**Kick-off: desktop CNC router engraver**

Schools, labs and small shops ask us for a bench machine that engraves and cuts circuit boards, signs and small models. They buy from our catalogue, set it up themselves and share it between beginners. We expect to build 1,500 a year. It is a mid-priced product, so cost counts, but it must arrive square.

**What it must do**
- Cover a working area of 250 x 200 mm, with at least 50 mm of vertical travel.
- Drive cutters with 3.175 mm shanks from a 200 W DC spindle.
- Feed at 2,500 mm/min on every axis, in full motor steps of 0.025 mm or finer.
- Take 30 N at the cutter in any direction without backlash showing.
- Carry 5 kg of work on the table.
- Hold sheet from 1.5 to 10 mm thick, and blocks up to 60 mm wide and 40 mm tall. Work-holding and the tools for changing cutters come with it.
- Let the user move each axis by hand with the power off. The spindle must not sink when power is cut.

**What it must fit**
- Our separate controller: three two-phase stepper outputs at 24 V, 3 A a phase at most, and one 48 V DC spindle output limited to 6.5 A. Its leads end in GX16 plugs, four-pole for the axes and two-pole for the spindle. Nothing on the machine may exceed 48 V.
- A bench space 500 mm deep, 450 mm wide and 400 mm high, with the axes at any position. Work-holding and the controller's plugs are not counted.
- One person carries it: 15 kg at most with work-holding and tools, without the controller.

**Conditions**
- Indoors, several hours a day in term time, among fibreglass, wood and plastic dust.

Processes and suppliers are open.

**Design reasoning**

**Where the depth goes**

The 500 mm bench decides the layout. If the table moves, even one only 250 mm long sweeps 500 mm, and the motor still has to go somewhere. So the table stands still and a gantry runs over it.

The frame is 360 mm long. Take off two 14 mm end plates and the 80 mm bearing blocks, and 252 mm of travel is left, 1 mm spare at each end. The uprights stand outside the table and are joined under it by a cross member, which rides on two shafts. The blocks sit 20 mm ahead of the gantry's middle. The cutter then runs from 83 mm behind the table's centre to 169 mm in front. With centred blocks it would reach 189 mm, 9 mm past the table's end.

Across, the uprights are 276 mm apart inside and the carriage is 74 mm wide, which gives 202 mm. I set the gantry 10 mm to the left. That opens 28 mm between table and left upright for a 22 mm wide drag chain, and leaves 8 mm on the right.

**Steps, thrust and backlash**

A belt on a 20-tooth, 2 mm pitch pulley moves 40 mm a turn. That is 0.2 mm a full step, eight times too coarse. With the power off, 14 N of slide and spindle would also turn it back with 14 × 40 / 2π = 89 N mm, far more than a small motor's detent holds. A screw of 4 mm lead gives 4/200 = 0.02 mm. An 8 mm lead would give 0.04 mm and miss.

At 2,500 mm/min the screw turns at 625 rpm. I take a NEMA 17 stepper at 1.8 A, within the controller's 3 A, with 0.4 N m at rest and an estimated 0.25 N m at that speed. At 35 % efficiency that is 2π × 0.25 × 0.35 / 0.004 = 137 N running and 220 N at stall. The hardest steady demand is Z, which lifts 14 N of slide and spindle against 30 N of cutting: 44 N. One motor, coupling and screw type therefore serves all three axes, and a single Y screw runs under the table's middle.

Each screw has a bought double nut spread by a 35 N spring, so a 30 N cut alone does not unseat it. Two small flanged bearings at the far end take thrust both ways, so none passes through the motor. A ground spacer between their inner rings lets the end nut be tightened without loading the balls.

With power off, 14 N on a 4 mm lead turns the screw back with at most 14 × 4 / 2π = 9 N mm, even without friction. The motor's detent is about 15 N mm, so Z needs no brake. Each motor has a rear shaft with a 32 mm knob for moving by hand.

**Shafts that must not sag into the work**

Engraving a circuit board needs even depth. With the carriage at one end, the nearer Y shaft carries about 45 N, half the gantry and all of the carriage. Over 332 mm a 16 mm shaft sags 45 × 332³ / (48 × 210,000 × 3,217) = 0.05 mm; a 12 mm one would sag 0.16 mm. Y gets 16 mm, X gets 12 mm at 68 mm spacing, and the short Z pair 10 mm. All run in ball bushings with wipers, because of the dust.

**Room over the vice**

Sheet is held by four strap clamps in the table's T-slots. Blocks go into a bought vice with 68 mm jaws that open 67 mm. Its release button stands 59 mm above the table, and the lowest point of the carriage is the tip of the Z screw, at 60.2 mm. That is why the Z screw has a thin end nut with thread lock: the lock nut used on X and Y would hang down to 56.8 mm and strike the button.

With a cutter 20 mm out of the collet, the tip travels from 49 mm above the table to 7 mm below its surface. For the vice, the spindle is set 11 mm higher in its clamp, which lifts the tip to 60 mm. The spindle is a brushed 48 V motor in a 52 mm case, held by a slit ring and two M4 screws.

**Frame pieces and how they line up**

A solid steel table of 240 x 360 x 15 mm would weigh 10 kg, two thirds of the allowance, so the frame is aluminium. The table is two identical 120 mm strips of 6063, extruded with their T-slots; one 240 mm profile would need a much larger press. End plates, uprights, cross member, bearing blocks, carriage and slide are 6061 profiles, sawn and then milled where something seats. Castings would need the same milling after their own tooling. The profiles ask for constant sections and small corner radii. The nut block, Z plates and motor mount are milled from flat bar; tray, rail and brackets are 2 mm sheet, laser-cut and bent. Knobs, at 4,500 a year, pay for a simple mould.

Beginners cannot square a gantry, so 3 mm dowels do it: uprights to cross member, left Y block to cross member, Z plates to carriage, motor mount to top plate. The right Y block and the nut block are not dowelled. They settle on their shaft and screw before being tightened; pinning them too could make the axis bind.

**Leads**

Nothing electrical sits on the machine but motors, leads and connectors. Four GX16 sockets stand on a bracket behind the rear plate. The X, Z and spindle leads, 4.3, 4.3 and 4.7 mm across, lie side by side in the chain's 15 mm. The Z and spindle leads then hang in a loop behind the gantry's back beam.

**Building and servicing it**

The Z axis is built on the carriage, then the uprights are closed over the X shafts and screw. The Y frame is built with its blocks already running. The cross member is laid on, run up to the front plate, and the blocks tightened there. The gantry drops onto its dowels and is screwed from below. Harness, table strips, chain and spindle follow. On X and Z a key reaches the motor-side coupling screw through a drilled hole, so a motor can be changed without stripping the axis.

**Against the brief**

- Working area: met, 252 x 202 mm. Vertical travel: met, 56.5 mm.
- Spindle power and shank: met, 200 W and 3.175 mm.
- Feed and step: 0.02 mm is met. 2,500 mm/min rests on an estimated torque and is to be tested.
- Backlash at 30 N: to be tested. On X and Y the spring has only 5 N in hand for wiper friction and inertia. Both have to be worked out; if they need more, the nuts get a stronger spring.
- 5 kg on the table: met. Counting only half the solid section of one strip, it bends 50 × 346³ / (48 × 69,000 × 16,900) = 0.04 mm.
- Sheet: met, 1 to 11.5 mm. Blocks: met on nominal sizes, as the jaws open 67 mm and a 40 mm block on the vice's 12 mm bed stays 8 mm below the raised tip, but only with the vice bolted down through two of the straps and the spindle reset 11 mm higher. Screw and cutter then pass the vice's button by 1.2 mm, to be checked on the bought vice; if it stands taller, its button has to be shortened.
- Moving by hand: met; raising Z takes 14 × 4 / (2π × 0.35) + 15 = 40 N mm, and the drag of the sprung double nut adds an estimated 50 N mm, which makes 90 / 16 = 5.6 N at the knob's rim. Spindle staying up: met by calculation; the detent is to be measured.
- Controller: met, 1.8 of 3 A a phase, 5.2 of 6.5 A for the spindle at its rated load, and 48 V at most.
- Size: met. It is 447 mm deep from the spindle at the front stop to the sockets, about 385 mm wide with the lead loop at its furthest, and 324 mm high.
- Mass: met on an estimate of 12 kg; to be weighed.
- Dust and daily use: to be tested; the screws are not covered. The wear of nuts and spindle brushes has to be worked out first. Fibreglass dust also harms the lungs, so the guard called for below needs an extraction port, which is not in the model yet.
- Tools for changing cutters: met, with a 17 mm spanner for the collet nut and a 13 mm one for its holder.
- Square on arrival: set by the dowels; to be measured.
- Price: not costed; the parts have to be quoted before release.

The main weakness is stiffness. A 30 N push at table level loads the lower X shaft with 30 × 151 / 68 = 67 N. The X shafts alone then let the tip move between 0.1 and 0.4 mm, depending on how firmly their screwed ends hold. Light engraving sees a fraction of that; heavy cuts will show it. Thicker shafts would need larger bushings and a deeper carriage. This stays open until you tell us how far the tip may move at 30 N. There are also no limit switches, so a lost position ends in a stall against the frame; we have to ask you whether the controller can take inputs for them. And the spindle's fan passes the Z motor with only 0.85 mm to spare, which needs checking on every build; a 54 mm fan would leave 1.85 mm.

A stalling axis pushes with 220 N, and the cutter turns in the open, both within reach of a beginner's hand. Protection from both is missed. Before release the machine needs a guard that keeps within the bench space and the 3 kg left for it, and the controller needs an input, which the brief does not list, to stop spindle and axes when the guard is opened. A hood that fills the bench space takes 2 × (0.5 + 0.45) × 0.4 + 0.5 × 0.45 = 0.985 m² of sheet: 2.4 kg in 2 mm polycarbonate, but 3.5 kg in 3 mm, which is too much. It has to be worked out whether 2 mm is strong enough, how the hood opens for loading, where its switch sits and how the spindle's fan gets air under it. The input has to be agreed with you, as the controller is yours. The model has neither the guard nor this input. The verdicts above on size, mass and controller are without them.

design.py (build123d, millimetres) builds the pieces and their assembly, and ends with product, the parts list, where each made piece names the folder of its shop programs. Its other words: bodies: what moves as one, the first standing still; joins: how the copies of a body hold; joints: a tree, each at 0 in the pose drawn; stops: copies that meet at the end of a range; loops: pins that close a linkage; couples: gears, screws, belts and cables; cables: drawn only; order: each copy with the way it comes from, and how far; show: about six seconds of the product at work; beside: lies by the product; limp: a chain's hinge; carries: the load of its use; yearly: how many are made in a year; spec: the ratings, loads, sizes and flows of such a product; drives: what moves each axis; tools: tool points with their payload; unit: two parts of one bought reducer or screw. Part 1 of 3:

FILE: design.py
"""Desktop CNC router: a fixed slotted table, a moving gantry and a 200 W DC spindle."""

import math
from functools import cache
from itertools import count

from build123d import *


RIGHT, LEFT, BACK, FRONT, UP, DOWN = (1, 0, 0), (-1, 0, 0), (0, 1, 0), (0, -1, 0), (0, 0, 1), (0, 0, -1)
SIDES = (-1, 1)
ON = (Align.CENTER, Align.CENTER, Align.MIN)
UNDER = (Align.CENTER, Align.CENTER, Align.MAX)

# Holes and edges
PITCH = {2.5: 0.45, 3: 0.5, 4: 0.7, 5: 0.8, 6: 1.0}
CLEARANCE = {2.5: 2.9, 3: 3.4, 4: 4.5, 5: 5.5, 6: 6.6}
COUNTERBORE = {3: 6.5, 5: 9.5}
COUNTERSINK_M4 = 9.2  # ISO 10642
DRILL_POINT = 140
LEAD_IN = 0.4
DIE_RADIUS = 0.5  # least corner radius of the extrusions
LINE_W, LINE_DEPTH = 1.6, 0.5  # centre lines drawn into the extrusions
SHEET_T, BEND_R = 2, 2

# Dowel pins ISO 2338 m6 set the axes square to each other
DOWEL_D, DOWEL_L, DOWEL_PROUD, DOWEL_DRILL, REAMER_ROOM = 3, 8, 3, 2.8, 0.5
DOWEL_PRESS, DOWEL_SLIP = (2.99, 5.5), (3.02, 3.5)  # reamed diameter, and depth where the hole is blind

# Stepper motor, NEMA 17, 1.8 A
MOTOR_W, MOTOR_L, MOTOR_HOLES, MOTOR_PILOT = 42.3, 40, 31, 22
MOTOR_FRONT_CAP, MOTOR_REAR_CAP = 8, 10.5
CAP_NOTCH_W, CAP_NOTCH = 28, 1.5  # the stack shows between the corners of both caps
MOTOR_SHAFT_D, MOTOR_SHAFT_L, MOTOR_TAIL_L, SHAFT_FLAT, FLAT_FROM = 5, 20, 9, 2, 4
MOTOR_BORE = 22.1  # takes the NEMA 17 pilot
MOTOR_GRIP = 8.5  # metal under the heads of the motor screws
MOTOR_PATTERN = [(a * MOTOR_HOLES / 2, b * MOTOR_HOLES / 2) for a in SIDES for b in SIDES]

# Jaw coupling with clamp hubs, and knob
COUPLING_D, COUPLING_L, COUPLING_HUB, COUPLING_JAW, COUPLING_JAW_ANGLE = 20, 25, 8.5, 7.5, 70
COUPLING_SLIT, COUPLING_EAR, COUPLING_SCREW_Y, COUPLING_SCREW_Z, SPIDER_D = 1, 2.5, 6, 4, 9
COUPLING_GAP = {"Y": 12.5, "X": 4, "Z": 5}  # from the motor's face; on Y both clamp screws stand clear of the plate
KEY_HOLE_D, KEY_HOLE_L = 4, 15  # on X and Z a key reaches the motor's hub through these holes
KNOB_D, KNOB_H, KNOB_WALL, KNOB_GAP, KNOB_DRAFT = 32, 10, 2.5, 1.5, 2
KNOB_FLUTES, FLUTE_R, FLUTE_DEPTH, KNOB_EDGE = 8, 9, 0.7, 2.5
KNOB_DISH_D, KNOB_DISH, KNOB_PIP_D = 23, 0.4, 4
HUB_D, HUB_L, HUB_SCREW_Z, HUB_KNURL_Z = 11, KNOB_H - KNOB_WALL, 2.5, 4.5  # brass hub, moulded in over its knurl
KNOB_BOSS_D, KNOB_ROOT, KNOB_KEY_HOLE = 14, 0.7, 3.2

# Lead screws Tr10x4 (P2) with sprung double nuts, on pairs of F695 bearings
SCREW_D, SCREW_ROOT, SCREW_LEAD = 10, 7.5, 4
SCREW_GRIP, SCREW_STUB, SCREW_NECK = 8, 9, 6.5  # the stub reaches SCREW_GRIP into the coupling
NUT_D, NUT_L, NUT_PILOT_L, NUT_TUBE_D = 18, 26, 10, 13.8
NUT_DOG_W, NUT_DOG_HEAD_W, NUT_DOG_NECK, NUT_DOG_L, NUT_WEAR = 4, 6.5, 2, 3.5, 0.5
NUT_FLANGE_L, NUT_FLANGE_W, NUT_FLANGE_T, NUT_HOLES, NUT_TAP_DEPTH = 32, 20, 3, 25, 8
# The spring has 3 active coils and a free length of 21: it spreads the two nuts with 35 N, more than the cutter's 30 N
NUT_SPRING_D, NUT_SPRING_WIRE, NUT_SPRING_L = 17, 1.4, 11
# One bearing takes the thrust each way: about 45 N in a cut. A stall at 220 N counts as 110 N against its static rating of 430 N (ISO 76)
BEARING_D, BEARING_W, BEARING_FLANGE_D, BEARING_FLANGE_T, BEARING_RING = 13, 4, 15, 1, 7.4
BEARING_SEAT = 12.99  # M7 for F695

# Guide shafts, and their bushings LM16UU, LM12UU and LM10LUU: bore, outside, length. They are pushed into H7 seats, and circlips hold them
Y_BUSH, X_BUSH, Z_BUSH = (16, 28, 37), (12, 21, 30), (10, 19, 55)
BUSH_GROOVES = {Y_BUSH: (26.5, 1.6), X_BUSH: (23, 1.3), Z_BUSH: (44, 1.3)}  # over both grooves, and their width
SHAFT_SEAT_PLAY = 0.04  # E7 seats for the g6 shafting, which is sold ground
SHAFT_SEAT, Z_SHAFT_SEAT = 3, 2
Y_CLIP, X_CLIP = (29.4, 1.2), (22, 1)  # DIN 472: groove diameter and ring thickness
Z_CLIP = (18, 1.2)  # DIN 471, in the grooves of the bushing
CLIP_PLAY = 0.1

# Base
TABLE_L, STRIP_W, TABLE_T = 360, 120, 15
SLOT_PITCH, SLOT_W, SLOT_ROOM, SLOT_FLOOR_W, SLOT_FLOOR, TABLE_WALL = 30, 7.5, 16, 8.4, 2, 2.5  # T-slots in both faces, for M6 screws
SLOT_WAIST, SLOT_WAIST_Z = 10.5, (6, 9)  # the waist keys a square nut DIN 557 M6; the ledge under it carries the nut over the table screws' heads
EDGE_SLOT_DEPTH, EDGE_SLOT_W, EDGE_LIP = 6.5, 6, 2
BASE_W, PLATE_H, PLATE_T = 2 * STRIP_W, 56, 14  # the plates' thickness leaves the gantry room to run out past the engraving area
FOOT_W, FOOT_H, FOOT_CHAMFER, FOOT_ROOT = 40, 6, 3, 5.5
PLATE_LINES, PLATE_BEVEL = (12, 17, 30, 44), 1.5
TABLE_TOP = PLATE_H + TABLE_T
Y_AXIS_Z, Y_SHAFT_X = 30, 94
Y_SHAFT_L = TABLE_L - 2 * (PLATE_T - SHAFT_SEAT)
TRAY_W, TRAY_Z, TRAY_CHAMFER = 26, 3, 8
RAIL_H, RAIL_SCREW_Z = 15, 13
RAIL_FLANGE, RAIL_FLANGE_L, RELIEF_W, RELIEF_H = 16, 324, 2, 6  # stiffens the side rail between the end plates
SLOTS = [k * SLOT_PITCH for k in (-1, 0, 1)]
END_Y = (TABLE_L - PLATE_T) / 2
TABLE_HOLES = [(x, s * END_Y, SLOT_FLOOR) for s in SIDES for x in SLOTS]
PLATE_TABLE_TAPS = [(s * STRIP_W / 2 + x, PLATE_T / 2, PLATE_H) for s in SIDES for x in SLOTS]
PLATE_SHAFT_SEATS = [(s * Y_SHAFT_X, PLATE_T, Y_AXIS_Z) for s in SIDES]
PLATE_CENTRE = (0, PLATE_T, Y_AXIS_Z)
PLATE_MOTOR_HOLES = [(a, PLATE_T, Y_AXIS_Z + b) for a, b in MOTOR_PATTERN]
PLATE_RAIL_TAPS = {s: (s * BASE_W / 2, PLATE_T / 2, RAIL_SCREW_Z) for s in SIDES}
TABLE_TAP_DEPTH, SMALL_TAP_DEPTH, RAIL_TAP_DEPTH = 11, 8, 10

# Socket bracket behind the rear plate, for four GX16 sockets
PANEL_X, PANEL_W, PANEL_REACH = -72, 96, 60
PANEL_TOP, PANEL_SHELF, PANEL_BOTTOM = 55, 38, 8
PANEL_SCREW_X, PANEL_SCREW_Z = 30, 49
SOCKET_D, SOCKET_PITCH, SOCKET_Z = 16, 24, 21
SOCKET_FLAT, SOCKET_PLAY = 7, 0.1  # the holes take the GX16 thread, and their flats keep it from turning
SOCKET_X = {name: (k - 1.5) * SOCKET_PITCH for k, name in enumerate(("X", "Z", "spindle", "Y"))}
PLATE_PANEL_TAPS = [(-PANEL_X + s * PANEL_SCREW_X, 0, PANEL_SCREW_Z) for s in SIDES]
PLATE_CLIP_TAP = (-34, 0, 14.5)  # for the clip of the Y lead

# Gantry; it stands to the left of the table's middle to leave room for the drag chain
GANTRY_W, GANTRY_X, GANTRY_Y = 300, -10, 123
UPRIGHT_T, UPRIGHT_W, UPRIGHT_H = 12, 70, 189
CROSS_Z, CROSS_T, CROSS_LINES, CROSS_BEVEL = 41, 10, 22, 1
UPRIGHT_Z = CROSS_Z + CROSS_T
SLANT_FROM, SLANT_BACK, UPRIGHT_CHAMFER, UPRIGHT_RELIEF = 103, 27, 8, 1
PORT_D, PORT_EDGE, PORT_PITCH = 4.2, 6.5, 8  # screw ports of the extrusion, at the core size of M5
X_AXIS_Y, X_AXIS_Z, X_SHAFT_SPAN = 136, 188, 68
INNER = {s: GANTRY_X + s * (GANTRY_W / 2 - UPRIGHT_T) for s in SIDES}
X_SHAFT_L = INNER[1] - INNER[-1] + 2 * SHAFT_SEAT
FOOT_SCREW_Y = [k * (UPRIGHT_W / 2 - PORT_EDGE) for k in (-1, 0, 1)]
PORT_Y = [FOOT_SCREW_Y[0], FOOT_SCREW_Y[0] + PORT_PITCH]
FOOT_DOWEL_Y = [s * 14 for s in SIDES]
UPRIGHT_AXIS = (0, X_AXIS_Y - GANTRY_Y, X_AXIS_Z - UPRIGHT_Z)
UPRIGHT_SEATS = [(0, UPRIGHT_AXIS[1], UPRIGHT_AXIS[2] + s * X_SHAFT_SPAN / 2) for s in SIDES]
UPRIGHT_MOTOR_HOLES = [(0, UPRIGHT_AXIS[1] + a, UPRIGHT_AXIS[2] + b) for a, b in MOTOR_PATTERN]
UPRIGHT_KEY_HOLE = (COUPLING_GAP["X"] + COUPLING_SCREW_Z - UPRIGHT_T, UPRIGHT_W / 2, UPRIGHT_AXIS[2] + COUPLING_SCREW_Y)
FOOT_TAP_DEPTH, BEAM_TAP_DEPTH, FOOT_HEAD_DEPTH = 14, 10, 5.5

BEAM_T, BEAM_H, BEAM_LIP, BEAM_BEAD = 4, 107, 12, 6
BEAM_RIB_W, BEAM_RIB_H, BEAM_RIBS = 4, 2, (-36, -84)
BEAM_SCREW_Z = (-25, -96)
BEAM_Y, BEAM_Z = GANTRY_Y + UPRIGHT_W / 2, UPRIGHT_Z + UPRIGHT_H
UPRIGHT_MID = (GANTRY_W - UPRIGHT_T) / 2
BEAM_TOP_HOLES = [(s * UPRIGHT_MID, -PORT_EDGE, BEAM_T) for s in SIDES]
BEAM_REAR_HOLES = [(s * UPRIGHT_MID, BEAM_T, z) for s in SIDES for z in BEAM_SCREW_Z]
BEAM_KEY_HOLE = (INNER[-1] - GANTRY_X + UPRIGHT_KEY_HOLE[0], BEAM_T, UPRIGHT_KEY_HOLE[2] - UPRIGHT_H)
BEAM_CLIP_TAPS = [(x, BEAM_T, -58) for x in (-100, -10)]

# Y carriage under the table. The blocks lie ahead of the gantry's middle, which keeps the cutter's whole travel over the table.
# The left block is dowelled and leads; the right one and the nut block take their places from shaft and screw before they are tightened
BLOCK_W, BLOCK_L, BLOCK_TOP, BLOCK_BOTTOM, BLOCK_CHAMFER, BLOCK_Y = 50, 80, 16, 17, 10, -20
BLOCK_TAP_X, BLOCK_TAP_Y, BLOCK_DOWEL_Y = 18, (-7, 22), (7, 32)
BLOCK_TAPS = [(s * BLOCK_TAP_X, y, BLOCK_TOP) for s in SIDES for y in BLOCK_TAP_Y]
BLOCK_DOWELS = [(s * BLOCK_TAP_X, y, BLOCK_TOP) for s, y in zip(SIDES, BLOCK_DOWEL_Y)]
BLOCK_TAP_DEPTH, BLOCK_SEAT_PLAY = 13, 1
BLOCK_SEAT = Y_AXIS_Z + BLOCK_TOP - CROSS_Z
NUT_BLOCK_W, NUT_BLOCK_L, NUT_BLOCK_H, NUT_BLOCK_Y = 48, 24, 2 * (CROSS_Z - Y_AXIS_Z), -23
NUT_BLOCK_TAPS = [(s * 18.5, 0, NUT_BLOCK_H / 2) for s in SIDES]
NUT_BLOCK_NUT_TAPS = [(s * NUT_HOLES / 2, -NUT_BLOCK_L / 2, 0) for s in SIDES]
CROSS_SEATS = [s * Y_SHAFT_X - GANTRY_X for s in SIDES]
CROSS_BLOCK_HOLES = [(c + x, BLOCK_Y + y, BLOCK_SEAT) for c in CROSS_SEATS for x, y, _ in BLOCK_TAPS]
CROSS_BLOCK_DOWELS = [(CROSS_SEATS[0] + x, BLOCK_Y + y, BLOCK_SEAT) for x, y, _ in BLOCK_DOWELS]
CROSS_NUT_HOLES = [(x - GANTRY_X, NUT_BLOCK_Y, 0) for x, _, _ in NUT_BLOCK_TAPS]
CROSS_FOOT_HOLES = [(s * UPRIGHT_MID, y, 0) for s in SIDES for y in FOOT_SCREW_Y]
CROSS_FOOT_DOWELS = [(s * UPRIGHT_MID, y, 0) for s in SIDES for y in FOOT_DOWEL_Y]
NOTCH_W, NOTCH_Y, NOTCH_R = BASE_W + 6, BLOCK_Y + BLOCK_L / 2 - 2, 5.5  # clears the rear plate at the end of travel

# X carriage, about the X screw
CARRIAGE_X, CARRIAGE_W = -8, 74
CARRIAGE_FRONT, CARRIAGE_TOP, CARRIAGE_BOTTOM = -13, 65, -46.5
CARRIAGE_BACK, CARRIAGE_HEEL, CARRIAGE_NECK, HEEL_H = 13.5, 20, 9, 15
WAIST_Z, WAIST_DEPTH, WAIST_W = 20, 5, 3
X_NUT_RECESS, COUPLING_ROOM_D, COUPLING_ROOM_L = 8, COUPLING_D + 2, 19
NUT_RECESS_L, NUT_RECESS_W, NUT_RECESS_R = NUT_FLANGE_L + 1, NUT_FLANGE_W + 1, 7
CARRIAGE_BORES = [(CARRIAGE_W / 2, 0, s * X_SHAFT_SPAN / 2) for s in SIDES]
CARRIAGE_NUT_TAPS = [(CARRIAGE_W / 2 - X_NUT_RECESS, 0, s * NUT_HOLES / 2) for s in SIDES]
PLATE_SCREW_X, PLATE_DOWEL_X = (-25, 0, 25), 32
CARRIAGE_TOP_TAPS = [(x, 2, CARRIAGE_TOP) for x in PLATE_SCREW_X[::2]]
CARRIAGE_BOTTOM_TAPS = [(x, 15, CARRIAGE_BOTTOM) for x in PLATE_SCREW_X]
CARRIAGE_TOP_DOWELS, CARRIAGE_BOTTOM_DOWELS = ([(s * PLATE_DOWEL_X, *taps[0][1:]) for s in SIDES] for taps in (CARRIAGE_TOP_TAPS, CARRIAGE_BOTTOM_TAPS))

# Z axis; plates and mount lie about the Z screw
Z_AXIS_Y, Z_SHAFT_SPAN, Z_PLATE_T, Z_PLATE_CORNER = 110, 50, 6.5, 1
Z_OFFSET = X_AXIS_Y - Z_AXIS_Y
Z_LOW, Z_HIGH = X_AXIS_Z + CARRIAGE_BOTTOM, X_AXIS_Z + CARRIAGE_TOP
Z_SHAFT_L = Z_HIGH - Z_LOW + 2 * Z_SHAFT_SEAT
Z_SHAFT_X = [s * Z_SHAFT_SPAN / 2 for s in SIDES]
BOTTOM_PLATE_Y, TOP_PLATE_Y = (-9, Z_OFFSET + CARRIAGE_HEEL), (-21, Z_OFFSET + CARRIAGE_NECK)
BOTTOM_PLATE_HOLES = [(x, Z_OFFSET + y, Z_PLATE_T) for x, y, _ in CARRIAGE_BOTTOM_TAPS]
TOP_PLATE_HOLES = [(x, Z_OFFSET + y, Z_PLATE_T) for x, y, _ in CARRIAGE_TOP_TAPS]
BOTTOM_PLATE_DOWELS = [(x, Z_OFFSET + y, Z_PLATE_T) for x, y, _ in CARRIAGE_BOTTOM_DOWELS]
TOP_PLATE_DOWELS = [(x, Z_OFFSET + y, 0) for x, y, _ in CARRIAGE_TOP_DOWELS]
MOUNT_T, MOUNT_Y, MOUNT_CHAMFER = 12.5, (-21, 23), 12
MOUNT_SCREWS = [(s * 32, 6) for s in SIDES]
MOUNT_DOWELS = [(s * 31, -7, 0) for s in SIDES]
MOUNT_KEY_HOLE = (-COUPLING_SCREW_Y, MOUNT_Y[0], MOUNT_T - COUPLING_GAP["Z"] - COUPLING_SCREW_Z)
TOP_CLIP_TAP, MOUNT_CLIP_TAP = (0, 30, Z_PLATE_T), (-33, 17, MOUNT_T)
Z_MOTOR_Z = Z_HIGH + Z_PLATE_T + MOUNT_T

# Z slide, about the spindle; its ring takes the standard 52 mm spindle case
SPINDLE_D, SPINDLE_Y, SLIDE_Z, SLIDE_H = 52, 60, 195, 48
RING_D, SLIDE_DEPTH, SLIDE_CORNER = 58, 62, 1.5
SLIDE_AXIS_Y = Z_AXIS_Y - SPINDLE_Y
SLIDE_VOIDS, SLIDE_VOID_D = [(s * 26, 30) for s in SIDES], 12
CLAMP_EAR, CLAMP_SLIT, CLAMP_TAP_DEPTH = 6, 1.5, 18
CLAMP_SCREWS = [(33, 0, SLIDE_H / 2 + s * 12.5) for s in SIDES]
Z_BUSH_LAND = BUSH_GROOVES[Z_BUSH][0] - 2 * BUSH_GROOVES[Z_BUSH][1]  # between the two circlips
Z_BUSH_PLAY = 0.2  # over the lower circlip, so that it also enters the groove of the shortest LM10LUU
Z_BUSH_SEAT_L, Z_BUSH_PROUD = Z_BUSH_LAND - Z_BUSH_PLAY, (Z_BUSH[2] - Z_BUSH_LAND) / 2
SLIDE_STEP, SLIDE_STEP_Y, SLIDE_RECESS = SLIDE_H - Z_BUSH_SEAT_L, SLIDE_VOIDS[0][1], 5  # the step takes the lower circlips and the nut's flange
LOWER_CLIP_Z = SLIDE_STEP - Z_BUSH_PLAY
SLIDE_NUT_WAY = (math.cos(math.radians(40)), -math.sin(math.radians(40)), 0)  # the flange lies aslant between the circlips
SLIDE_NUT_TAPS = [(s * NUT_HOLES / 2 * SLIDE_NUT_WAY[0], SLIDE_AXIS_Y + s * NUT_HOLES / 2 * SLIDE_NUT_WAY[1], SLIDE_STEP) for s in SIDES]

# Spindle motor, from the underside of its case, and its ER11 holder
SPINDLE_Z, SPINDLE_L, SPINDLE_SHAFT_D, SPINDLE_NOSE = 184, 88, 6, 21
SPINDLE_WALL, SPINDLE_END, BRUSH_CAP_T = 2, 9, 9
FAN_D, FAN_H, FAN_GAP, FAN_EYE, FAN_BLADES = 56, 19, 9.5, 34, 11
HOLDER_D, HOLDER_L, HOLDER_FLATS, HOLDER_GAP, HOLDER_SCREW_Z, HOLDER_TURN = 14, 36, 13, 5, 9, -35
COLLET_D, COLLET_L, COLLET_TAPER, COLLET_PROUD, CUTTER_D = 11.5, 18, 8, 6, 3.175  # ER11
COLLET_NUT_D, COLLET_NUT_FLATS, COLLET_NUT_L = 19, 17, 12.5
HOLDER_Z = SPINDLE_Z - HOLDER_GAP
NOSE_Z = HOLDER_Z - HOLDER_L - COLLET_PROUD

# Drag chain 10 x 15
LINK_PITCH, LINK_H, LINK_W, LINK_ROOM, LINK_BAR, LINK_BAR_T, LINK_PIN = 20, 15, 22, 15, 13, 2, 5
LINK_COUNT, LINK_STOPS, LINK_BEND = 14, (-2, 36), 34  # each hinge stops just past straight, and at the chain's least radius
CHAIN_X, CHAIN_START_Y, CHAIN_END_Y, CHAIN_END_Z = -135.5, 4, 104, 88
CHAIN_START_Z = TRAY_Z + SHEET_T + LINK_H / 2
CHAIN_FOOT_L, CHAIN_FOOT_HOLES = 30, (15, 24)
CLINCH_HOLE = 4.2  # for M3 self-clinching nuts
TRAY_NUTS = [(CHAIN_X + BASE_W / 2, CHAIN_START_Y + y) for y in CHAIN_FOOT_HOLES]
SHELF_W, SHELF_L, SHELF_DROP, SHELF_SCREW_DROP, SHELF_SCREW_Y = 24, 28, 22, 15, 7
SHELF_Y, SHELF_Z = CHAIN_END_Y + sum(CHAIN_FOOT_HOLES) / 2, CHAIN_END_Z - LINK_H / 2
SHELF_NUTS = [(CHAIN_X - INNER[-1], CHAIN_END_Y + y - SHELF_Y) for y in CHAIN_FOOT_HOLES]
UPRIGHT_SHELF_TAPS = [(0, SHELF_Y - GANTRY_Y + s * SHELF_SCREW_Y, SHELF_Z - SHELF_SCREW_DROP - UPRIGHT_Z) for s in SIDES]

# Cables
LEAD_D, MOTOR_LEAD_D = 4.7, 4.3  # sheathed leads: 2 x 0.5 mm2 for the spindle, 4 x AWG 24 for each stepper
WIRE_D, SLEEVE_D = 2.2, 5
WRAP_D, WRAP_T, WRAP_TURNS = 16, 1, 5
CLIP_T, CLIP_W = 1.2, 7
HARNESS_CLIP, TWIN_CLIP, SINGLE_CLIP = (10.5, 11), (9.5, 10), (4.8, 7.5)  # nylon P-clips for three leads, two and one: bore and reach
LANE, TONGUE_L, TONGUE_W, TIE_W, TIE_T = (LEAD_D + MOTOR_LEAD_D) / 2 + 0.1, 6, 9, 2.5, 1  # the leads lie side by side, tied to a tongue at each end of the chain
TIE_Y = CHAIN_FOOT_L + TIE_W
WRAP_WAY = [(CHAIN_X, CHAIN_END_Y + CHAIN_FOOT_L + TONGUE_L + 1, CHAIN_END_Z), (-137, 159, 92), (-144, 174, 107), (-150, 178, 127)]
WRAP_ENDS = (BACK, (-0.25, 0, 1))
PLUG_L, PLUG_W, PLUG_H, PLUG_AT, PLUG_TILT, PLUG_TURN = 29, 9, 12, (-54, 87, 288), 34, 38

# Vice, 68 wide, about the foot of its front wall
VICE_AT, VICE_W, VICE_L, VICE_H, VICE_WALL, VICE_BED = (1, -85, TABLE_TOP), 68, 132, 46, 18, 12
VICE_JAW_Y, VICE_JAW_H, VICE_JAW_L, VICE_WAY = 118, 44, 33, 24
VICE_EAR_W, VICE_EAR_H, VICE_EAR_Y, VICE_SLOT_X, VICE_SLOT = 114, 10, (22, 50, 126), 46.5, (74, 11)
VICE_SCREW_D, VICE_SCREW_Z, VICE_PITCH = 12, 31, 1.75
HANDLE_L, HANDLE_R, HANDLE_NECK, HANDLE_TURN = 85, 16.5, 17, 20
BUTTON_AT, BUTTON_D, BUTTON_H, BUTTON_STEM = (-7.5, 10), 25, 13, 10

# Strap clamps, spanners and cutters. A strap's two screws change places to suit the work: drawn down by the M6x20 it lies level
# on work 1 to 6.5 thick, by the M6x25 on 6 to 11.5, which takes in the vice's ears. Thicker work goes in the vice
STRAP_L, STRAP_W, STRAP_T, STRAP_JACK, STRAP_SLOT, STRAP_SCREW, STRAP_NOSE = 50, 16, 6, 7, (21, 39), 23, 3
STRAP_PLACES = [(x, y) for y in (-255, -297) for x in (100, 152)]
SQUARE_NUT_W, SQUARE_NUT_H, SQUARE_NUT_TURNS = 10, 5, (25, 0, 25, 0)  # DIN 557 M6
SPANNER_T, SPANNER_PLAY, JAW_ANGLE, JAW_TIP, JAW_THROAT = 3, 0.15, 15, 1, 3  # the throat's bottom lies JAW_THROAT behind the head's middle
SPANNER_17, SPANNER_13 = (17, 30, 14, 104, 12), (13, 25, 12, 96, 9.5)  # jaw, head, reach of the tips, length, handle: for the ER11 nut and its holder
CUTTER_L, CUTTER_FAN_AT, CUTTER_FAN = 38, (338, -95), (116, 102, 89, 76, 62)

# Travel between the stops
Y_RANGE = [s * (TABLE_L / 2 - PLATE_T - BLOCK_L / 2) - GANTRY_Y - BLOCK_Y for s in SIDES]
X_RANGE = [INNER[s] - s * CARRIAGE_W / 2 - CARRIAGE_X for s in SIDES]
Z_RANGE = [round(Z_LOW - SLIDE_Z - LOWER_CLIP_Z + Z_BUSH_PROUD, 1), round(Z_HIGH - SLIDE_Z - SLIDE_H - Z_BUSH_PROUD, 1)]


# ---------------------------------------------------------------- features

def outline(points, holes=()):
    """A section through (u, v) or (u, v, corner radius), less round holes (u, v, diameter)."""
    with BuildSketch() as section:
        with BuildLine():
            Polyline(*[p[:2] for p in points], close=True)
        make_face()
        for radius in sorted({p[2] for p in points if len(p) > 2}):
            corners = [Vector(p[:2]) for p in points if p[2:] == (radius,)]
            fillet([v for v in section.vertices() if any((Vector(v) - c).length < 1e-4 for c in corners)], radius)
        for u, v, d in holes:
            with Locations((u, v)):
                Circle(d / 2, mode=Mode.SUBTRACT)
    return section.sketch


def softened(points, radius=DIE_RADIUS):
    """The same outline with a radius at each corner that has none."""
    return [p if len(p) > 2 else (*p, radius) for p in points]


def turned(profile):
    """A body of revolution about z through (radius, z)."""
    with BuildPart() as body:
        revolve(Plane.XZ * outline(profile), Axis.Z)
    return body.part


def sink(tool, points, out):
    with Locations(*[Plane(p, z_dir=out).location for p in points]):
        add(tool, mode=Mode.SUBTRACT)


def holes(points, out, d, depth):
    """Plain or flat-bottomed holes; out is the way that their mouths face."""
    sink(turned([(0, 0), (d / 2, 0), (d / 2, -depth), (0, -depth)]), points, out)


def seats(points, out, d, depth):
    """Bores with a lead-in at the mouth."""
    sink(turned([(0, 0), (d / 2 + LEAD_IN, 0), (d / 2, -LEAD_IN), (d / 2, -depth), (0, -depth)]), points, out)


def tap_drill(m, depth):
    """Diameter and full depth of the hole under a blind thread."""
    return round(m - PITCH[m], 2), round(depth + 3 * PITCH[m], 1)


def tapped(points, out, m, depth):
    d, drilled = tap_drill(m, depth)
    point = d / 2 / math.tan(math.radians(DRILL_POINT / 2))
    sink(turned([(0, 0), (m / 2, 0), (m / 2, -depth), (d / 2, -depth), (d / 2, -drilled), (0, -drilled - point)]), points, out)


def clip_grooves(points, out, clip):
    holes(points, out, clip[0], clip[1] + CLIP_PLAY)


def dowel_holes(points, out, fit):
    """Blind holes, drilled deeper than they are reamed."""
    (d, depth), core, drilled = fit, DOWEL_DRILL / 2, fit[1] + REAMER_ROOM
    point = core / math.tan(math.radians(DRILL_POINT / 2))
    sink(turned([(0, 0), (d / 2, 0), (d / 2, -depth), (core, -depth), (core, -drilled), (0, -drilled - point)]), points, out)


def line(u, v, along, inward):
    """The three corners of a centre line at (u, v), in a face that runs along a direction."""
    return [(u + k * along[0] * LINE_W / 2 + (k == 0) * inward[0] * LINE_DEPTH,
             v + k * along[1] * LINE_W / 2 + (k == 0) * inward[1] * LINE_DEPTH) for k in (-1, 0, 1)]


# ---------------------------------------------------------------- base

def table_section():
    """The 15 x 120 table extrusion in (x, z): three T-slots above, four between them below, and one in each edge."""
    half, roof, lip, (ledge, knee) = STRIP_W / 2, TABLE_T - TABLE_WALL, (TABLE_T - EDGE_SLOT_W) / 2, SLOT_WAIST_Z
    edge = [(half, 0), (half, lip), (half - EDGE_LIP, lip), (half - EDGE_LIP, TABLE_WALL), (half - EDGE_SLOT_DEPTH, TABLE_WALL)]
    edge += [(x, TABLE_T - z) for x, z in reversed(edge)]
    mouth = [(SLOT_W / 2, TABLE_T, 1), (SLOT_W / 2, roof)]
    floor = [(SLOT_FLOOR_W / 2, ledge), (SLOT_FLOOR_W / 2, SLOT_FLOOR)]
    flank = [*mouth, (SLOT_ROOM / 2, roof), (SLOT_ROOM / 2, roof - 1), (SLOT_WAIST / 2, knee), (SLOT_WAIST / 2, ledge), *floor]
    wall = half - EDGE_SLOT_DEPTH - TABLE_WALL - 1.5 * SLOT_PITCH
    upright = [*mouth, (wall, roof), (wall, ledge), *floor]

    def slot(centre, right, left):
        return [(centre + p[0], *p[1:]) for p in right] + [(centre - p[0], *p[1:]) for p in reversed(left)]

    above = [p for centre in reversed(SLOTS) for p in slot(centre, flank, flank)]
    below = [(p[0], TABLE_T - p[1], *p[2:]) for k in (1.5, 0.5, -0.5, -1.5) for p in slot(k * SLOT_PITCH, upright if k > 1 else flank, upright if k < -1 else flank)]
    return softened(edge + above + [(-x, z) for x, z in reversed(edge)] + below[::-1])


@cache
def make_table_strip():
    with BuildPart() as strip:
        extrude(Plane.XZ * outline(table_section()), TABLE_L / 2, both=True)
        holes(TABLE_HOLES, UP, CLEARANCE[4], SLOT_FLOOR)
    return strip.part


def end_plate_section():
    """In (y, z); the outer face lies at y = 0."""
    lines = [p for z in reversed(PLATE_LINES) for p in line(0, z, (0, -1), (1, 0))]
    return [(0, 0, DIE_RADIUS), (PLATE_T, 0, DIE_RADIUS), (PLATE_T, PLATE_H, DIE_RADIUS), (PLATE_BEVEL, PLATE_H), (0, PLATE_H - PLATE_BEVEL), *lines]


def end_plate_outline():
    """In (x, z): a foot at each end, and the relief between them."""
    half, heel = BASE_W / 2, BASE_W / 2 - FOOT_W
    foot = [(heel - FOOT_H, FOOT_H, FOOT_ROOT), (heel, 0), (half - FOOT_CHAMFER, 0), (half, FOOT_CHAMFER), (half, PLATE_H)]
    return foot + [(-p[0], *p[1:]) for p in reversed(foot)]


def end_plate_blank():
    with BuildPart() as plate:
        extrude(Plane.YZ * outline(end_plate_section()), BASE_W / 2, both=True)
        extrude(Plane.XZ * outline(end_plate_outline()), PLATE_T, both=True, mode=Mode.INTERSECT)
        seats(PLATE_SHAFT_SEATS, BACK, Y_BUSH[0] + SHAFT_SEAT_PLAY, SHAFT_SEAT)
        holes(PLATE_SHAFT_SEATS, BACK, CLEARANCE[5], PLATE_T)
        tapped(PLATE_TABLE_TAPS, UP, 4, TABLE_TAP_DEPTH)
        for side, tap in PLATE_RAIL_TAPS.items():
            tapped([tap], (side, 0, 0), 3, RAIL_TAP_DEPTH)
    return plate.part


@cache
def make_front_plate():
    with BuildPart() as plate:
        add(end_plate_blank())
        seats([PLATE_CENTRE], BACK, BEARING_SEAT, PLATE_T)
        seats([(0, 0, Y_AXIS_Z)], FRONT, BEARING_SEAT, 1)
    return plate.part


@cache
def make_rear_plate():
    with BuildPart() as plate:
        add(end_plate_blank())
        holes([PLATE_CENTRE], BACK, MOTOR_BORE, PLATE_T)
        seats([(0, 0, Y_AXIS_Z)], FRONT, MOTOR_BORE, 1)
        holes(PLATE_MOTOR_HOLES, BACK, CLEARANCE[3], PLATE_T)
        holes(PLATE_MOTOR_HOLES, BACK, COUNTERBORE[3], PLATE_T - MOTOR_GRIP)
        tapped(PLATE_PANEL_TAPS, FRONT, 4, SMALL_TAP_DEPTH)
        tapped([PLATE_CLIP_TAP], FRONT, 3, SMALL_TAP_DEPTH)
    return plate.part


def sheet_angle(leg_u, leg_v):
    """Section of a bent angle whose outer corner lies at the origin; the legs' signs say which way they run."""
    u, v = math.copysign(SHEET_T, leg_u), math.copysign(SHEET_T, leg_v)
    return outline([(0, 0, BEND_R + SHEET_T), (leg_u, 0), (leg_u, v), (u, v, BEND_R), (u, leg_v), (0, leg_v)])


@cache
def make_chain_tray():
    with BuildPart() as tray:
        extrude(Plane.XZ * sheet_angle(-TRAY_W, RAIL_H), TABLE_L / 2, both=True)
        chamfer(tray.edges().filter_by(Axis.Z).group_by(Axis.X)[0], TRAY_CHAMFER)
        holes([(0, s * END_Y, RAIL_SCREW_Z - TRAY_Z) for s in SIDES], RIGHT, CLEARANCE[3], SHEET_T)
        holes([(x, y, SHEET_T) for x, y in TRAY_NUTS], UP, CLINCH_HOLE, SHEET_T)
    return tray.part


@cache
def make_side_rail():
    """Along x, from the outer corner of its bend."""
    with BuildPart() as rail:
        with BuildSketch():
            Rectangle(TABLE_L, RAIL_H, align=(Align.CENTER, Align.MIN))
            Rectangle(RAIL_FLANGE_L, BEND_R + SHEET_T, align=(Align.CENTER, Align.MIN), mode=Mode.SUBTRACT)
            with Locations(*[(s * (RAIL_FLANGE_L + RELIEF_W) / 2, 0) for s in SIDES]):
                SlotOverall(2 * RELIEF_H, RELIEF_W, rotation=90, mode=Mode.SUBTRACT)
        extrude(amount=-SHEET_T)
        extrude(Plane.YZ * sheet_angle(RAIL_H, -RAIL_FLANGE), RAIL_FLANGE_L / 2, both=True)
        holes([(s * END_Y, RAIL_SCREW_Z - TRAY_Z, 0) for s in SIDES], UP, CLEARANCE[3], SHEET_T)
    return rail.part


@cache
def make_socket_bracket():
    outer, face, roof = BEND_R + SHEET_T, PANEL_REACH - SHEET_T, PANEL_SHELF + SHEET_T
    section = [(0, PANEL_TOP), (0, PANEL_SHELF, outer), (face, PANEL_SHELF, BEND_R), (face, PANEL_BOTTOM), (PANEL_REACH, PANEL_BOTTOM),
               (PANEL_REACH, roof, outer), (SHEET_T, roof, BEND_R), (SHEET_T, PANEL_TOP)]
    with BuildPart() as bracket:
        extrude(Plane.YZ * outline(section), PANEL_W / 2, both=True)
        with BuildSketch(Plane.XZ.offset(-PANEL_REACH)):
            with Locations(*[(x, SOCKET_Z) for x in SOCKET_X.values()]):
                Circle(SOCKET_D / 2 + SOCKET_PLAY)
            with Locations((0, SOCKET_Z + SOCKET_FLAT + SOCKET_PLAY)):
                Rectangle(PANEL_W, SOCKET_D, align=(Align.CENTER, Align.MIN), mode=Mode.SUBTRACT)
        extrude(amount=SHEET_T, mode=Mode.SUBTRACT)
        holes([(s * PANEL_SCREW_X, SHEET_T, PANEL_SCREW_Z) for s in SIDES], BACK, CLEARANCE[4], SHEET_T)
    return bracket.part


SHAFT_TAPS = {"Y": (5, 16), "X": (5, 15), "Z": (4, 10)}  # thread and depth at each end
SHAFT_CHAMFER = 0.5


def guide_shaft(d, length, tap):
    with BuildPart() as shaft:
        Cylinder(d / 2, length, align=ON)
        chamfer(shaft.edges().filter_by(GeomType.CIRCLE), SHAFT_CHAMFER)
        tapped([(0, 0, 0)], DOWN, *tap)
        tapped([(0, 0, length)], UP, *tap)
    return shaft.part


@cache
def make_y_shaft():
    return guide_shaft(Y_BUSH[0], Y_SHAFT_L, SHAFT_TAPS["Y"])


@cache
def make_x_shaft():
    return guide_shaft(X_BUSH[0], X_SHAFT_L, SHAFT_TAPS["X"])


@cache
def make_z_shaft():
    return guide_shaft(Z_BUSH[0], Z_SHAFT_L, SHAFT_TAPS["Z"])


# ---------------------------------------------------------------- gantry

def cross_section():
    """In (y, z)."""
    half = UPRIGHT_W / 2
    side = [(half, 0, DIE_RADIUS), *line(half, CROSS_T / 2, (0, 1), (-1, 0)), (half, CROSS_T - CROSS_BEVEL), (half - CROSS_BEVEL, CROSS_T),
            *line(CROSS_LINES, CROSS_T, (-1, 0), (0, -1))]
    return side + [(-p[0], *p[1:]) for p in reversed(side)]


def cross_notch():
    """In (x, y)."""
    left, right, edge = -GANTRY_X - NOTCH_W / 2, -GANTRY_X + NOTCH_W / 2, UPRIGHT_W / 2 + 1
    return [(left, edge), (left, NOTCH_Y, NOTCH_R), (right, NOTCH_Y, NOTCH_R), (right, edge)]


@cache
def make_cross_member():
    with BuildPart() as member:
        extrude(Plane.YZ * outline(cross_section()), GANTRY_W / 2, both=True)
        with Locations(*[(x, 0, 0) for x in CROSS_SEATS]):  # seats for the bearing blocks
            Box(BLOCK_W + BLOCK_SEAT_PLAY, UPRIGHT_W, BLOCK_SEAT, align=ON, mode=Mode.SUBTRACT)
        holes(CROSS_BLOCK_HOLES + CROSS_NUT_HOLES + CROSS_FOOT_HOLES, DOWN, CLEARANCE[5], CROSS_T)
        holes(CROSS_FOOT_HOLES, DOWN, COUNTERBORE[5], FOOT_HEAD_DEPTH)
        holes(CROSS_BLOCK_DOWELS + CROSS_FOOT_DOWELS, DOWN, DOWEL_PRESS[0], CROSS_T)
        extrude(outline(cross_notch()), CROSS_T, dir=UP, mode=Mode.SUBTRACT)
    return member.part


def block_section():
    """In (x, z), about the bore."""
    half = BLOCK_W / 2
    side = [(half - BLOCK_CHAMFER, -BLOCK_BOTTOM, 2), (half, BLOCK_CHAMFER - BLOCK_BOTTOM, 2), (half, BLOCK_TOP, 1)]
    return side + [(-p[0], *p[1:]) for p in reversed(side)]


@cache
def make_y_bearing_block():
    with BuildPart() as block:
        extrude(Plane.XZ * outline(block_section()), BLOCK_L / 2, both=True)
        for s in SIDES:
            seats([(0, s * BLOCK_L / 2, 0)], (0, s, 0), Y_BUSH[1], BLOCK_L / 2)
            clip_grooves([(0, s * Y_BUSH[2], 0)], (0, -s, 0), Y_CLIP)
        tapped(BLOCK_TAPS, UP, 5, BLOCK_TAP_DEPTH)
        dowel_holes(BLOCK_DOWELS, UP, DOWEL_SLIP)
    return block.part


@cache
def make_y_nut_block():
    with BuildPart() as block:
        Box(NUT_BLOCK_W, NUT_BLOCK_L, NUT_BLOCK_H)
        seats([(0, -NUT_BLOCK_L / 2, 0)], FRONT, NUT_D, NUT_BLOCK_L)
        tapped(NUT_BLOCK_NUT_TAPS, FRONT, 3, NUT_TAP_DEPTH)
        tapped(NUT_BLOCK_TAPS, UP, 5, BLOCK_TAP_DEPTH)
    return block.part


def upright_section(side):
    """Outline and screw ports in (x, y); the inner face lies at x = 0."""
    mid, half = side * UPRIGHT_T / 2, UPRIGHT_W / 2
    low, high = mid - UPRIGHT_T / 2, mid + UPRIGHT_T / 2
    outer = [(low, -half, DIE_RADIUS), *line(mid, -half, (1, 0), (0, 1)), (high, -half, DIE_RADIUS), (high, half, DIE_RADIUS), (low, half, DIE_RADIUS)]
    return outer, [(mid, y, PORT_D) for y in PORT_Y]


def upright_outline():
    """In (y, z): the front edge leans back above SLANT_FROM."""
    half = UPRIGHT_W / 2
    return [(-half, 0), (half, 0), (half, UPRIGHT_H - UPRIGHT_RELIEF), (half - UPRIGHT_RELIEF, UPRIGHT_H), (SLANT_BACK + UPRIGHT_CHAMFER - half, UPRIGHT_H),
            (SLANT_BACK - half, UPRIGHT_H - UPRIGHT_CHAMFER), (-half, SLANT_FROM)]


def upright_taps(side):
    """Threads for the cross member, for the beam's lip and for the beam's web."""
    mid = side * UPRIGHT_T / 2
    return ([(mid, y, 0) for y in FOOT_SCREW_Y], [(mid, FOOT_SCREW_Y[-1], UPRIGHT_H)], [(mid, UPRIGHT_W / 2, UPRIGHT_H + z) for z in BEAM_SCREW_Z])


def upright_dowels(side):
    return [(side * UPRIGHT_T / 2, y, 0) for y in FOOT_DOWEL_Y]


def upright_blank(side):
    foot, top, rear = upright_taps(side)
    with BuildPart() as upright:
        extrude(outline(*upright_section(side)), UPRIGHT_H, dir=UP)
        extrude(Plane.YZ * outline(upright_outline()), UPRIGHT_T, both=True, mode=Mode.INTERSECT)
        seats(UPRIGHT_SEATS, (-side, 0, 0), X_BUSH[0] + SHAFT_SEAT_PLAY, SHAFT_SEAT)
        holes(UPRIGHT_SEATS, (-side, 0, 0), CLEARANCE[5], UPRIGHT_T)
        tapped(foot, DOWN, 5, FOOT_TAP_DEPTH)
        dowel_holes(upright_dowels(side), DOWN, DOWEL_SLIP)
        tapped(top, UP, 5, BEAM_TAP_DEPTH)
        tapped(rear, BACK, 4, BEAM_TAP_DEPTH)
    return upright.part


@cache
def make_left_upright():
    with BuildPart() as upright:
        add(upright_blank(-1))
        holes([UPRIGHT_AXIS], RIGHT, MOTOR_BORE, UPRIGHT_T)
        seats([(-UPRIGHT_T, *UPRIGHT_AXIS[1:])], LEFT, MOTOR_BORE, 1)
        holes(UPRIGHT_MOTOR_HOLES, RIGHT, CLEARANCE[3], UPRIGHT_T)
        holes(UPRIGHT_MOTOR_HOLES, RIGHT, COUNTERBORE[3], UPRIGHT_T - MOTOR_GRIP)
        tapped(UPRIGHT_SHELF_TAPS, RIGHT, 4, SMALL_TAP_DEPTH)
        holes([UPRIGHT_KEY_HOLE], BACK, KEY_HOLE_D, KEY_HOLE_L)
    return upright.part


@cache
def make_right_upright():
    with BuildPart() as upright:
        add(upright_blank(1))
        seats([UPRIGHT_AXIS], LEFT, BEARING_SEAT, UPRIGHT_T)
        seats([(UPRIGHT_T, *UPRIGHT_AXIS[1:])], RIGHT, BEARING_SEAT, 1)
    return upright.part


def beam_section():
    """In (y, z), from the corner that sits on the uprights."""
    tip = BEAM_T + BEAM_RIB_H
    ribs = [p for z in sorted(BEAM_RIBS) for p in softened([(BEAM_T, z - BEAM_RIB_W / 2), (tip, z - BEAM_RIB_W / 2), (tip, z + BEAM_RIB_W / 2), (BEAM_T, z + BEAM_RIB_W / 2)])]
    return [*softened([(0, -BEAM_H), (tip, -BEAM_H), (tip, BEAM_RIB_W - BEAM_H), (BEAM_T, BEAM_RIB_W - BEAM_H)]), *ribs,
            *softened([(BEAM_T, 0), (tip, 0), (tip, BEAM_T)]), *line(0, BEAM_T, (-1, 0), (0, -1)),
            *softened([(-BEAM_LIP, BEAM_T, 1), (-BEAM_LIP, 0), (0, 0)]), *line(0, BEAM_BEAD - BEAM_H, (0, -1), (1, 0))]


@cache
def make_back_beam():
    with BuildPart() as beam:
        extrude(Plane.YZ * outline(beam_section()), GANTRY_W / 2, both=True)
        holes(BEAM_TOP_HOLES, UP, CLEARANCE[5], BEAM_T)
        holes([*BEAM_REAR_HOLES, BEAM_KEY_HOLE], BACK, CLEARANCE[4], BEAM_T)
        holes(BEAM_CLIP_TAPS, BACK, 3, BEAM_T)
    return beam.part


@cache
def make_chain_bracket():
    with BuildPart() as bracket:
        extrude(Plane.XZ * sheet_angle(SHELF_W, -SHELF_DROP), SHELF_L / 2, both=True)
        holes([(0, s * SHELF_SCREW_Y, -SHELF_SCREW_DROP) for s in SIDES], LEFT, CLEARANCE[4], SHEET_T)
        holes([(x, y, 0) for x, y in SHELF_NUTS], UP, CLINCH_HOLE, SHEET_T)
    return bracket.part


# ---------------------------------------------------------------- carriage and slide

def carriage_section(stock=0):
    """In (y, z), about the X screw: three bosses, a heel for the bottom plate and a neck that passes the beam's lip. Both plates' faces are milled from stock."""
    shoulder, heel = X_SHAFT_SPAN / 2 + X_BUSH[1] / 2 + 3, CARRIAGE_BOTTOM + HEEL_H
    waists = [(CARRIAGE_FRONT + depth, z + rise) for z in (WAIST_Z, -WAIST_Z)
              for depth, rise in ((0, WAIST_W / 2 + WAIST_DEPTH), (WAIST_DEPTH, WAIST_W / 2), (WAIST_DEPTH, -WAIST_W / 2), (0, -WAIST_W / 2 - WAIST_DEPTH))]
    back = [(CARRIAGE_HEEL, heel), (CARRIAGE_BACK, heel + CARRIAGE_HEEL - CARRIAGE_BACK), (CARRIAGE_BACK, shoulder - CARRIAGE_BACK + CARRIAGE_NECK), (CARRIAGE_NECK, shoulder)]
    low, high, corner = CARRIAGE_BOTTOM - stock, CARRIAGE_TOP + stock, (stock,) if stock else ()
    return [(CARRIAGE_FRONT, low, *corner), (CARRIAGE_HEEL, low, *corner), *softened(back, 1), (CARRIAGE_NECK, high, *corner), (CARRIAGE_FRONT, high, *corner), *softened(waists, 1)]


@cache
def make_x_carriage():
    half = CARRIAGE_W / 2
    with BuildPart() as carriage:
        extrude(Plane.YZ * outline(carriage_section()), half, both=True)
        for s in SIDES:
            seats([(s * half, y, z) for _, y, z in CARRIAGE_BORES], (s, 0, 0), X_BUSH[1], half)
            clip_grooves([(s * X_BUSH[2], y, z) for _, y, z in CARRIAGE_BORES], (-s, 0, 0), X_CLIP)
        with BuildSketch(Plane.YZ.offset(half)):  # the nut's flange lies under the end face
            RectangleRounded(NUT_RECESS_W, NUT_RECESS_L, NUT_RECESS_R)
        extrude(amount=-X_NUT_RECESS, mode=Mode.SUBTRACT)
        seats([(half - X_NUT_RECESS, 0, 0)], RIGHT, NUT_D, CARRIAGE_W)
        holes([(-half, 0, 0)], LEFT, COUPLING_ROOM_D, COUPLING_ROOM_L)
        tapped(CARRIAGE_NUT_TAPS, RIGHT, 3, NUT_TAP_DEPTH)
        tapped(CARRIAGE_TOP_TAPS, UP, 4, TABLE_TAP_DEPTH)
        tapped(CARRIAGE_BOTTOM_TAPS, DOWN, 4, SMALL_TAP_DEPTH)
        dowel_holes(CARRIAGE_TOP_DOWELS, UP, DOWEL_PRESS)
        dowel_holes(CARRIAGE_BOTTOM_DOWELS, DOWN, DOWEL_PRESS)
    return carriage.part


def z_plate_outline(front, back):
    half = CARRIAGE_W / 2
    return softened([(-half, front), (half, front), (half, back), (-half, back)], Z_PLATE_CORNER)


@cache
def make_z_bottom_plate():
    shafts = [(x, 0, Z_PLATE_T) for x in Z_SHAFT_X]
    with BuildPart() as plate:
        extrude(outline(z_plate_outline(*BOTTOM_PLATE_Y)), Z_PLATE_T, dir=UP)
        seats(shafts, UP, Z_BUSH[0] + SHAFT_SEAT_PLAY, Z_SHAFT_SEAT)
        holes(shafts + BOTTOM_PLATE_HOLES, UP, CLEARANCE[4], Z_PLATE_T)
        dowel_holes(BOTTOM_PLATE_DOWELS, UP, DOWEL_SLIP)
        seats([(0, 0, Z_PLATE_T)], UP, BEARING_SEAT, Z_PLATE_T)
        seats([(0, 0, 0)], DOWN, BEARING_SEAT, 1)
    return plate.part


@cache
def make_z_top_plate():
    with BuildPart() as plate:
        extrude(outline(z_plate_outline(*TOP_PLATE_Y)), Z_PLATE_T, dir=UP)
        seats([(x, 0, 0) for x in Z_SHAFT_X], DOWN, Z_BUSH[0] + SHAFT_SEAT_PLAY, Z_SHAFT_SEAT)
        with Locations(*[(x, 0, Z_PLATE_T) for x in Z_SHAFT_X]):
            CounterSinkHole(CLEARANCE[4] / 2, COUNTERSINK_M4 / 2, counter_sink_angle=90)
        holes([(0, 0, Z_PLATE_T)], UP, COUPLING_ROOM_D, Z_PLATE_T)
        holes(TOP_PLATE_HOLES, UP, CLEARANCE[4], Z_PLATE_T)
        holes([(x, y, Z_PLATE_T) for x, y in MOUNT_SCREWS], UP, 4, Z_PLATE_T)
        holes([TOP_CLIP_TAP], UP, 3, Z_PLATE_T)
        dowel_holes(TOP_PLATE_DOWELS, DOWN, DOWEL_SLIP)
        holes(MOUNT_DOWELS, DOWN, DOWEL_SLIP[0], Z_PLATE_T)
    return plate.part

def mount_section():
    half, (front, back) = CARRIAGE_W / 2, MOUNT_Y
    return softened([(MOUNT_CHAMFER - half, front), (half - MOUNT_CHAMFER, front), (half, front + MOUNT_CHAMFER), (half, back), (-half, back), (-half, front + MOUNT_CHAMFER)], 1)


@cache
def make_z_motor_mount():
    with BuildPart() as mount:
        extrude(outline(mount_section()), MOUNT_T, dir=UP)
        seats([(0, 0, MOUNT_T)], UP, MOTOR_BORE, MOUNT_T)
        holes([(x, y, 0) for x, y in MOTOR_PATTERN], DOWN, CLEARANCE[3], MOUNT_T)
        holes([(x, y, 0) for x, y in MOTOR_PATTERN], DOWN, COUNTERBORE[3], MOUNT_T - MOTOR_GRIP)
        holes([(x, y, 0) for x, y in MOUNT_SCREWS], DOWN, CLEARANCE[4], MOUNT_T)
        tapped([MOUNT_CLIP_TAP], UP, 3, SMALL_TAP_DEPTH)
        dowel_holes(MOUNT_DOWELS, DOWN, DOWEL_PRESS)
        holes([MOUNT_KEY_HOLE], FRONT, KEY_HOLE_D, KEY_HOLE_L)
    return mount.part


@cache
def make_z_slide():
    half = CARRIAGE_W / 2
    with BuildPart() as slide:
        with BuildSketch() as section:
            Rectangle(CARRIAGE_W, SLIDE_DEPTH, align=(Align.CENTER, Align.MIN))
            fillet(section.vertices(), SLIDE_CORNER)
            Circle(RING_D / 2)
            with Locations(*SLIDE_VOIDS):
                Circle(SLIDE_VOID_D / 2, mode=Mode.SUBTRACT)
        extrude(amount=SLIDE_H)
        with Locations((0, SLIDE_STEP_Y, 0)):
            Box(CARRIAGE_W, SLIDE_DEPTH, SLIDE_STEP, align=(Align.CENTER, Align.MIN, Align.MIN), mode=Mode.SUBTRACT)
        for ring_z, seat_z, out in ((0, SLIDE_STEP, DOWN), (SLIDE_H, SLIDE_H, UP)):
            seats([(0, 0, ring_z)], out, SPINDLE_D + SHAFT_SEAT_PLAY, SLIDE_H / 2)
            seats([(x, SLIDE_AXIS_Y, seat_z) for x in Z_SHAFT_X], out, Z_BUSH[1], SLIDE_H / 2)
        seats([(0, SLIDE_AXIS_Y, SLIDE_STEP)], DOWN, NUT_D, SLIDE_H)
        holes([(0, SLIDE_AXIS_Y, SLIDE_H)], UP, COUPLING_ROOM_D, SLIDE_RECESS)
        tapped(SLIDE_NUT_TAPS, DOWN, 3, NUT_TAP_DEPTH)
        tapped(CLAMP_SCREWS, FRONT, 4, CLAMP_TAP_DEPTH)
        holes(CLAMP_SCREWS, FRONT, CLEARANCE[4], CLAMP_EAR)
        with Locations((0, CLAMP_EAR, 0)):
            Box(half, CLAMP_SLIT, SLIDE_H, align=Align.MIN, mode=Mode.SUBTRACT)
    return slide.part


# ---------------------------------------------------------------- drives

def sectors(inner, outer, z, high, angle, starts):
    """Pieces of a ring about z, each over angle from one of the starts."""
    for start in starts:
        revolve(Rot(0, 0, start) * (Plane.XZ * outline([(inner, z), (outer, z), (outer, z + high), (inner, z + high)])), Axis.Z, angle)


@cache
def make_coupling():
    """Bought: one hub, from its outer end. The clamp screw comes from +x, across a slit."""
    radius, ear = COUPLING_D / 2, (COUPLING_EAR, COUPLING_SCREW_Y, COUPLING_SCREW_Z)
    with BuildPart() as hub:
        add(turned([(0, 0), (radius - LEAD_IN, 0), (radius, LEAD_IN), (radius, COUPLING_HUB), (0, COUPLING_HUB)]))
        sectors(SPIDER_D / 2, radius, COUPLING_HUB, COUPLING_JAW, COUPLING_JAW_ANGLE, [middle - COUPLING_JAW_ANGLE / 2 for middle in (45, 225)])
        seats([(0, 0, 0)], DOWN, MOTOR_SHAFT_D, COUPLING_HUB)
        Box(COUPLING_SLIT, radius, COUPLING_HUB, align=(Align.CENTER, Align.MIN, Align.MIN), mode=Mode.SUBTRACT)
        holes([ear], LEFT, 5, radius)
        holes([ear], RIGHT, CLEARANCE[2.5], COUPLING_EAR)
        holes([ear], RIGHT, 2.5, COUPLING_D)
    return hub.part


@cache
def make_coupling_spider():
    """Bought with the hubs; its four arms lie between their jaws."""
    high, arm = COUPLING_L - 2 * COUPLING_HUB, 90 - COUPLING_JAW_ANGLE
    with BuildPart() as spider:
        Cylinder(SPIDER_D / 2 - 0.1, high, align=ON)
        sectors(SPIDER_D / 2 - 0.5, COUPLING_D / 2 - 0.3, 0, high, arm, [90 * k - arm / 2 for k in range(4)])
        holes([(0, 0, 0)], DOWN, MOTOR_SHAFT_D + 1, high)
    return spider.part


def knob_outside():
    radius, lean = KNOB_D / 2, KNOB_H * math.tan(math.radians(KNOB_DRAFT))
    rim, pip, floor = KNOB_DISH_D / 2, KNOB_PIP_D / 2, KNOB_H - KNOB_DISH
    dish = [(rim, KNOB_H), (rim - KNOB_DISH, floor), (pip, floor), (pip - KNOB_DISH, KNOB_H)]
    with BuildPart() as knob:
        revolve(Plane.XZ * outline([(0, 0), (radius, 0), (radius - lean, KNOB_H, KNOB_EDGE), *dish, (0, KNOB_H)]), Axis.Z)
        with PolarLocations(radius + FLUTE_R - FLUTE_DEPTH, KNOB_FLUTES, 180 / KNOB_FLUTES):
            Cone(FLUTE_R, FLUTE_R + lean, KNOB_H, align=ON, mode=Mode.SUBTRACT)
    return knob.part


def knob_core():
    """The room under the knob's skirt, round the boss that grips the hub."""
    radius, boss, slope = KNOB_D / 2 - KNOB_WALL, KNOB_BOSS_D / 2, math.tan(math.radians(KNOB_DRAFT))
    return turned([(HUB_D / 2, 0), (radius, 0), (radius - HUB_L * slope, HUB_L, KNOB_ROOT), (boss + (HUB_L - HUB_KNURL_Z) * slope, HUB_L, KNOB_ROOT),
                   (boss, HUB_KNURL_Z), (HUB_D / 2, HUB_KNURL_Z)])


def hub_blank():
    return turned([(0, 0), (HUB_D / 2, 0), (HUB_D / 2, HUB_L, KNOB_ROOT), (0, HUB_L)])


@cache
def make_knob():
    with BuildPart() as knob:
        add(knob_outside())
        add(knob_core(), mode=Mode.SUBTRACT)
        add(hub_blank(), mode=Mode.SUBTRACT)
        holes([(KNOB_D / 2, 0, HUB_SCREW_Z)], RIGHT, KNOB_KEY_HOLE, 2 * KNOB_WALL)  # for the set screw and its key
    return knob.part


@cache
def make_knob_hub():
    with BuildPart() as hub:
        add(hub_blank(), rotation=(0, 0, 180))
        seats([(0, 0, 0)], DOWN, MOTOR_SHAFT_D, HUB_L)
        holes([(HUB_D, 0, HUB_SCREW_Z)], RIGHT, 3, HUB_D)
    return hub.part


# Bought: the stepper, from its mounting face, with the shaft toward +z and the socket toward +y
ROTOR_D, MOTOR_BEARING_D, MOTOR_BEARING_W, CAP_FLOOR = 25.6, 16, 5, 1.5
STACK_L = MOTOR_L - MOTOR_FRONT_CAP - MOTOR_REAR_CAP
MOTOR_SOCKET = (0, MOTOR_W / 2, MOTOR_REAR_CAP / 2 - MOTOR_L)
MOTOR_PLUG_W, MOTOR_PLUG_T, MOTOR_PLUG_L, MOTOR_PLUG_IN = 13.8, 4.5, 7, 4  # JST PH, 6 poles


def motor_frame(corner):
    with BuildSketch() as frame:
        Rectangle(MOTOR_W, MOTOR_W)
        chamfer(frame.vertices(), corner)
    return frame.sketch


def cap_notch():
    with BuildSketch() as notch:
        Rectangle(MOTOR_W, CAP_NOTCH_W)
        Rectangle(CAP_NOTCH_W, MOTOR_W)
        Circle(18, mode=Mode.SUBTRACT)
    return notch.sketch


@cache
def make_motor_front_cap():
    with BuildPart() as cap:
        extrude(motor_frame(4), -MOTOR_FRONT_CAP)
        extrude(Plane.XY.offset(-MOTOR_FRONT_CAP) * cap_notch(), CAP_NOTCH, mode=Mode.SUBTRACT)
        Cylinder(MOTOR_PILOT / 2, 2, align=ON)
        holes([(0, 0, -MOTOR_FRONT_CAP)], DOWN, 36, MOTOR_FRONT_CAP - MOTOR_BEARING_W)
        holes([(0, 0, 0)], UP, MOTOR_BEARING_D, MOTOR_FRONT_CAP)
        holes([(0, 0, 2)], UP, MOTOR_SHAFT_D + 3, 2)
        holes([(x, y, 0) for x, y in MOTOR_PATTERN], UP, 3, 4.5)
    return cap.part
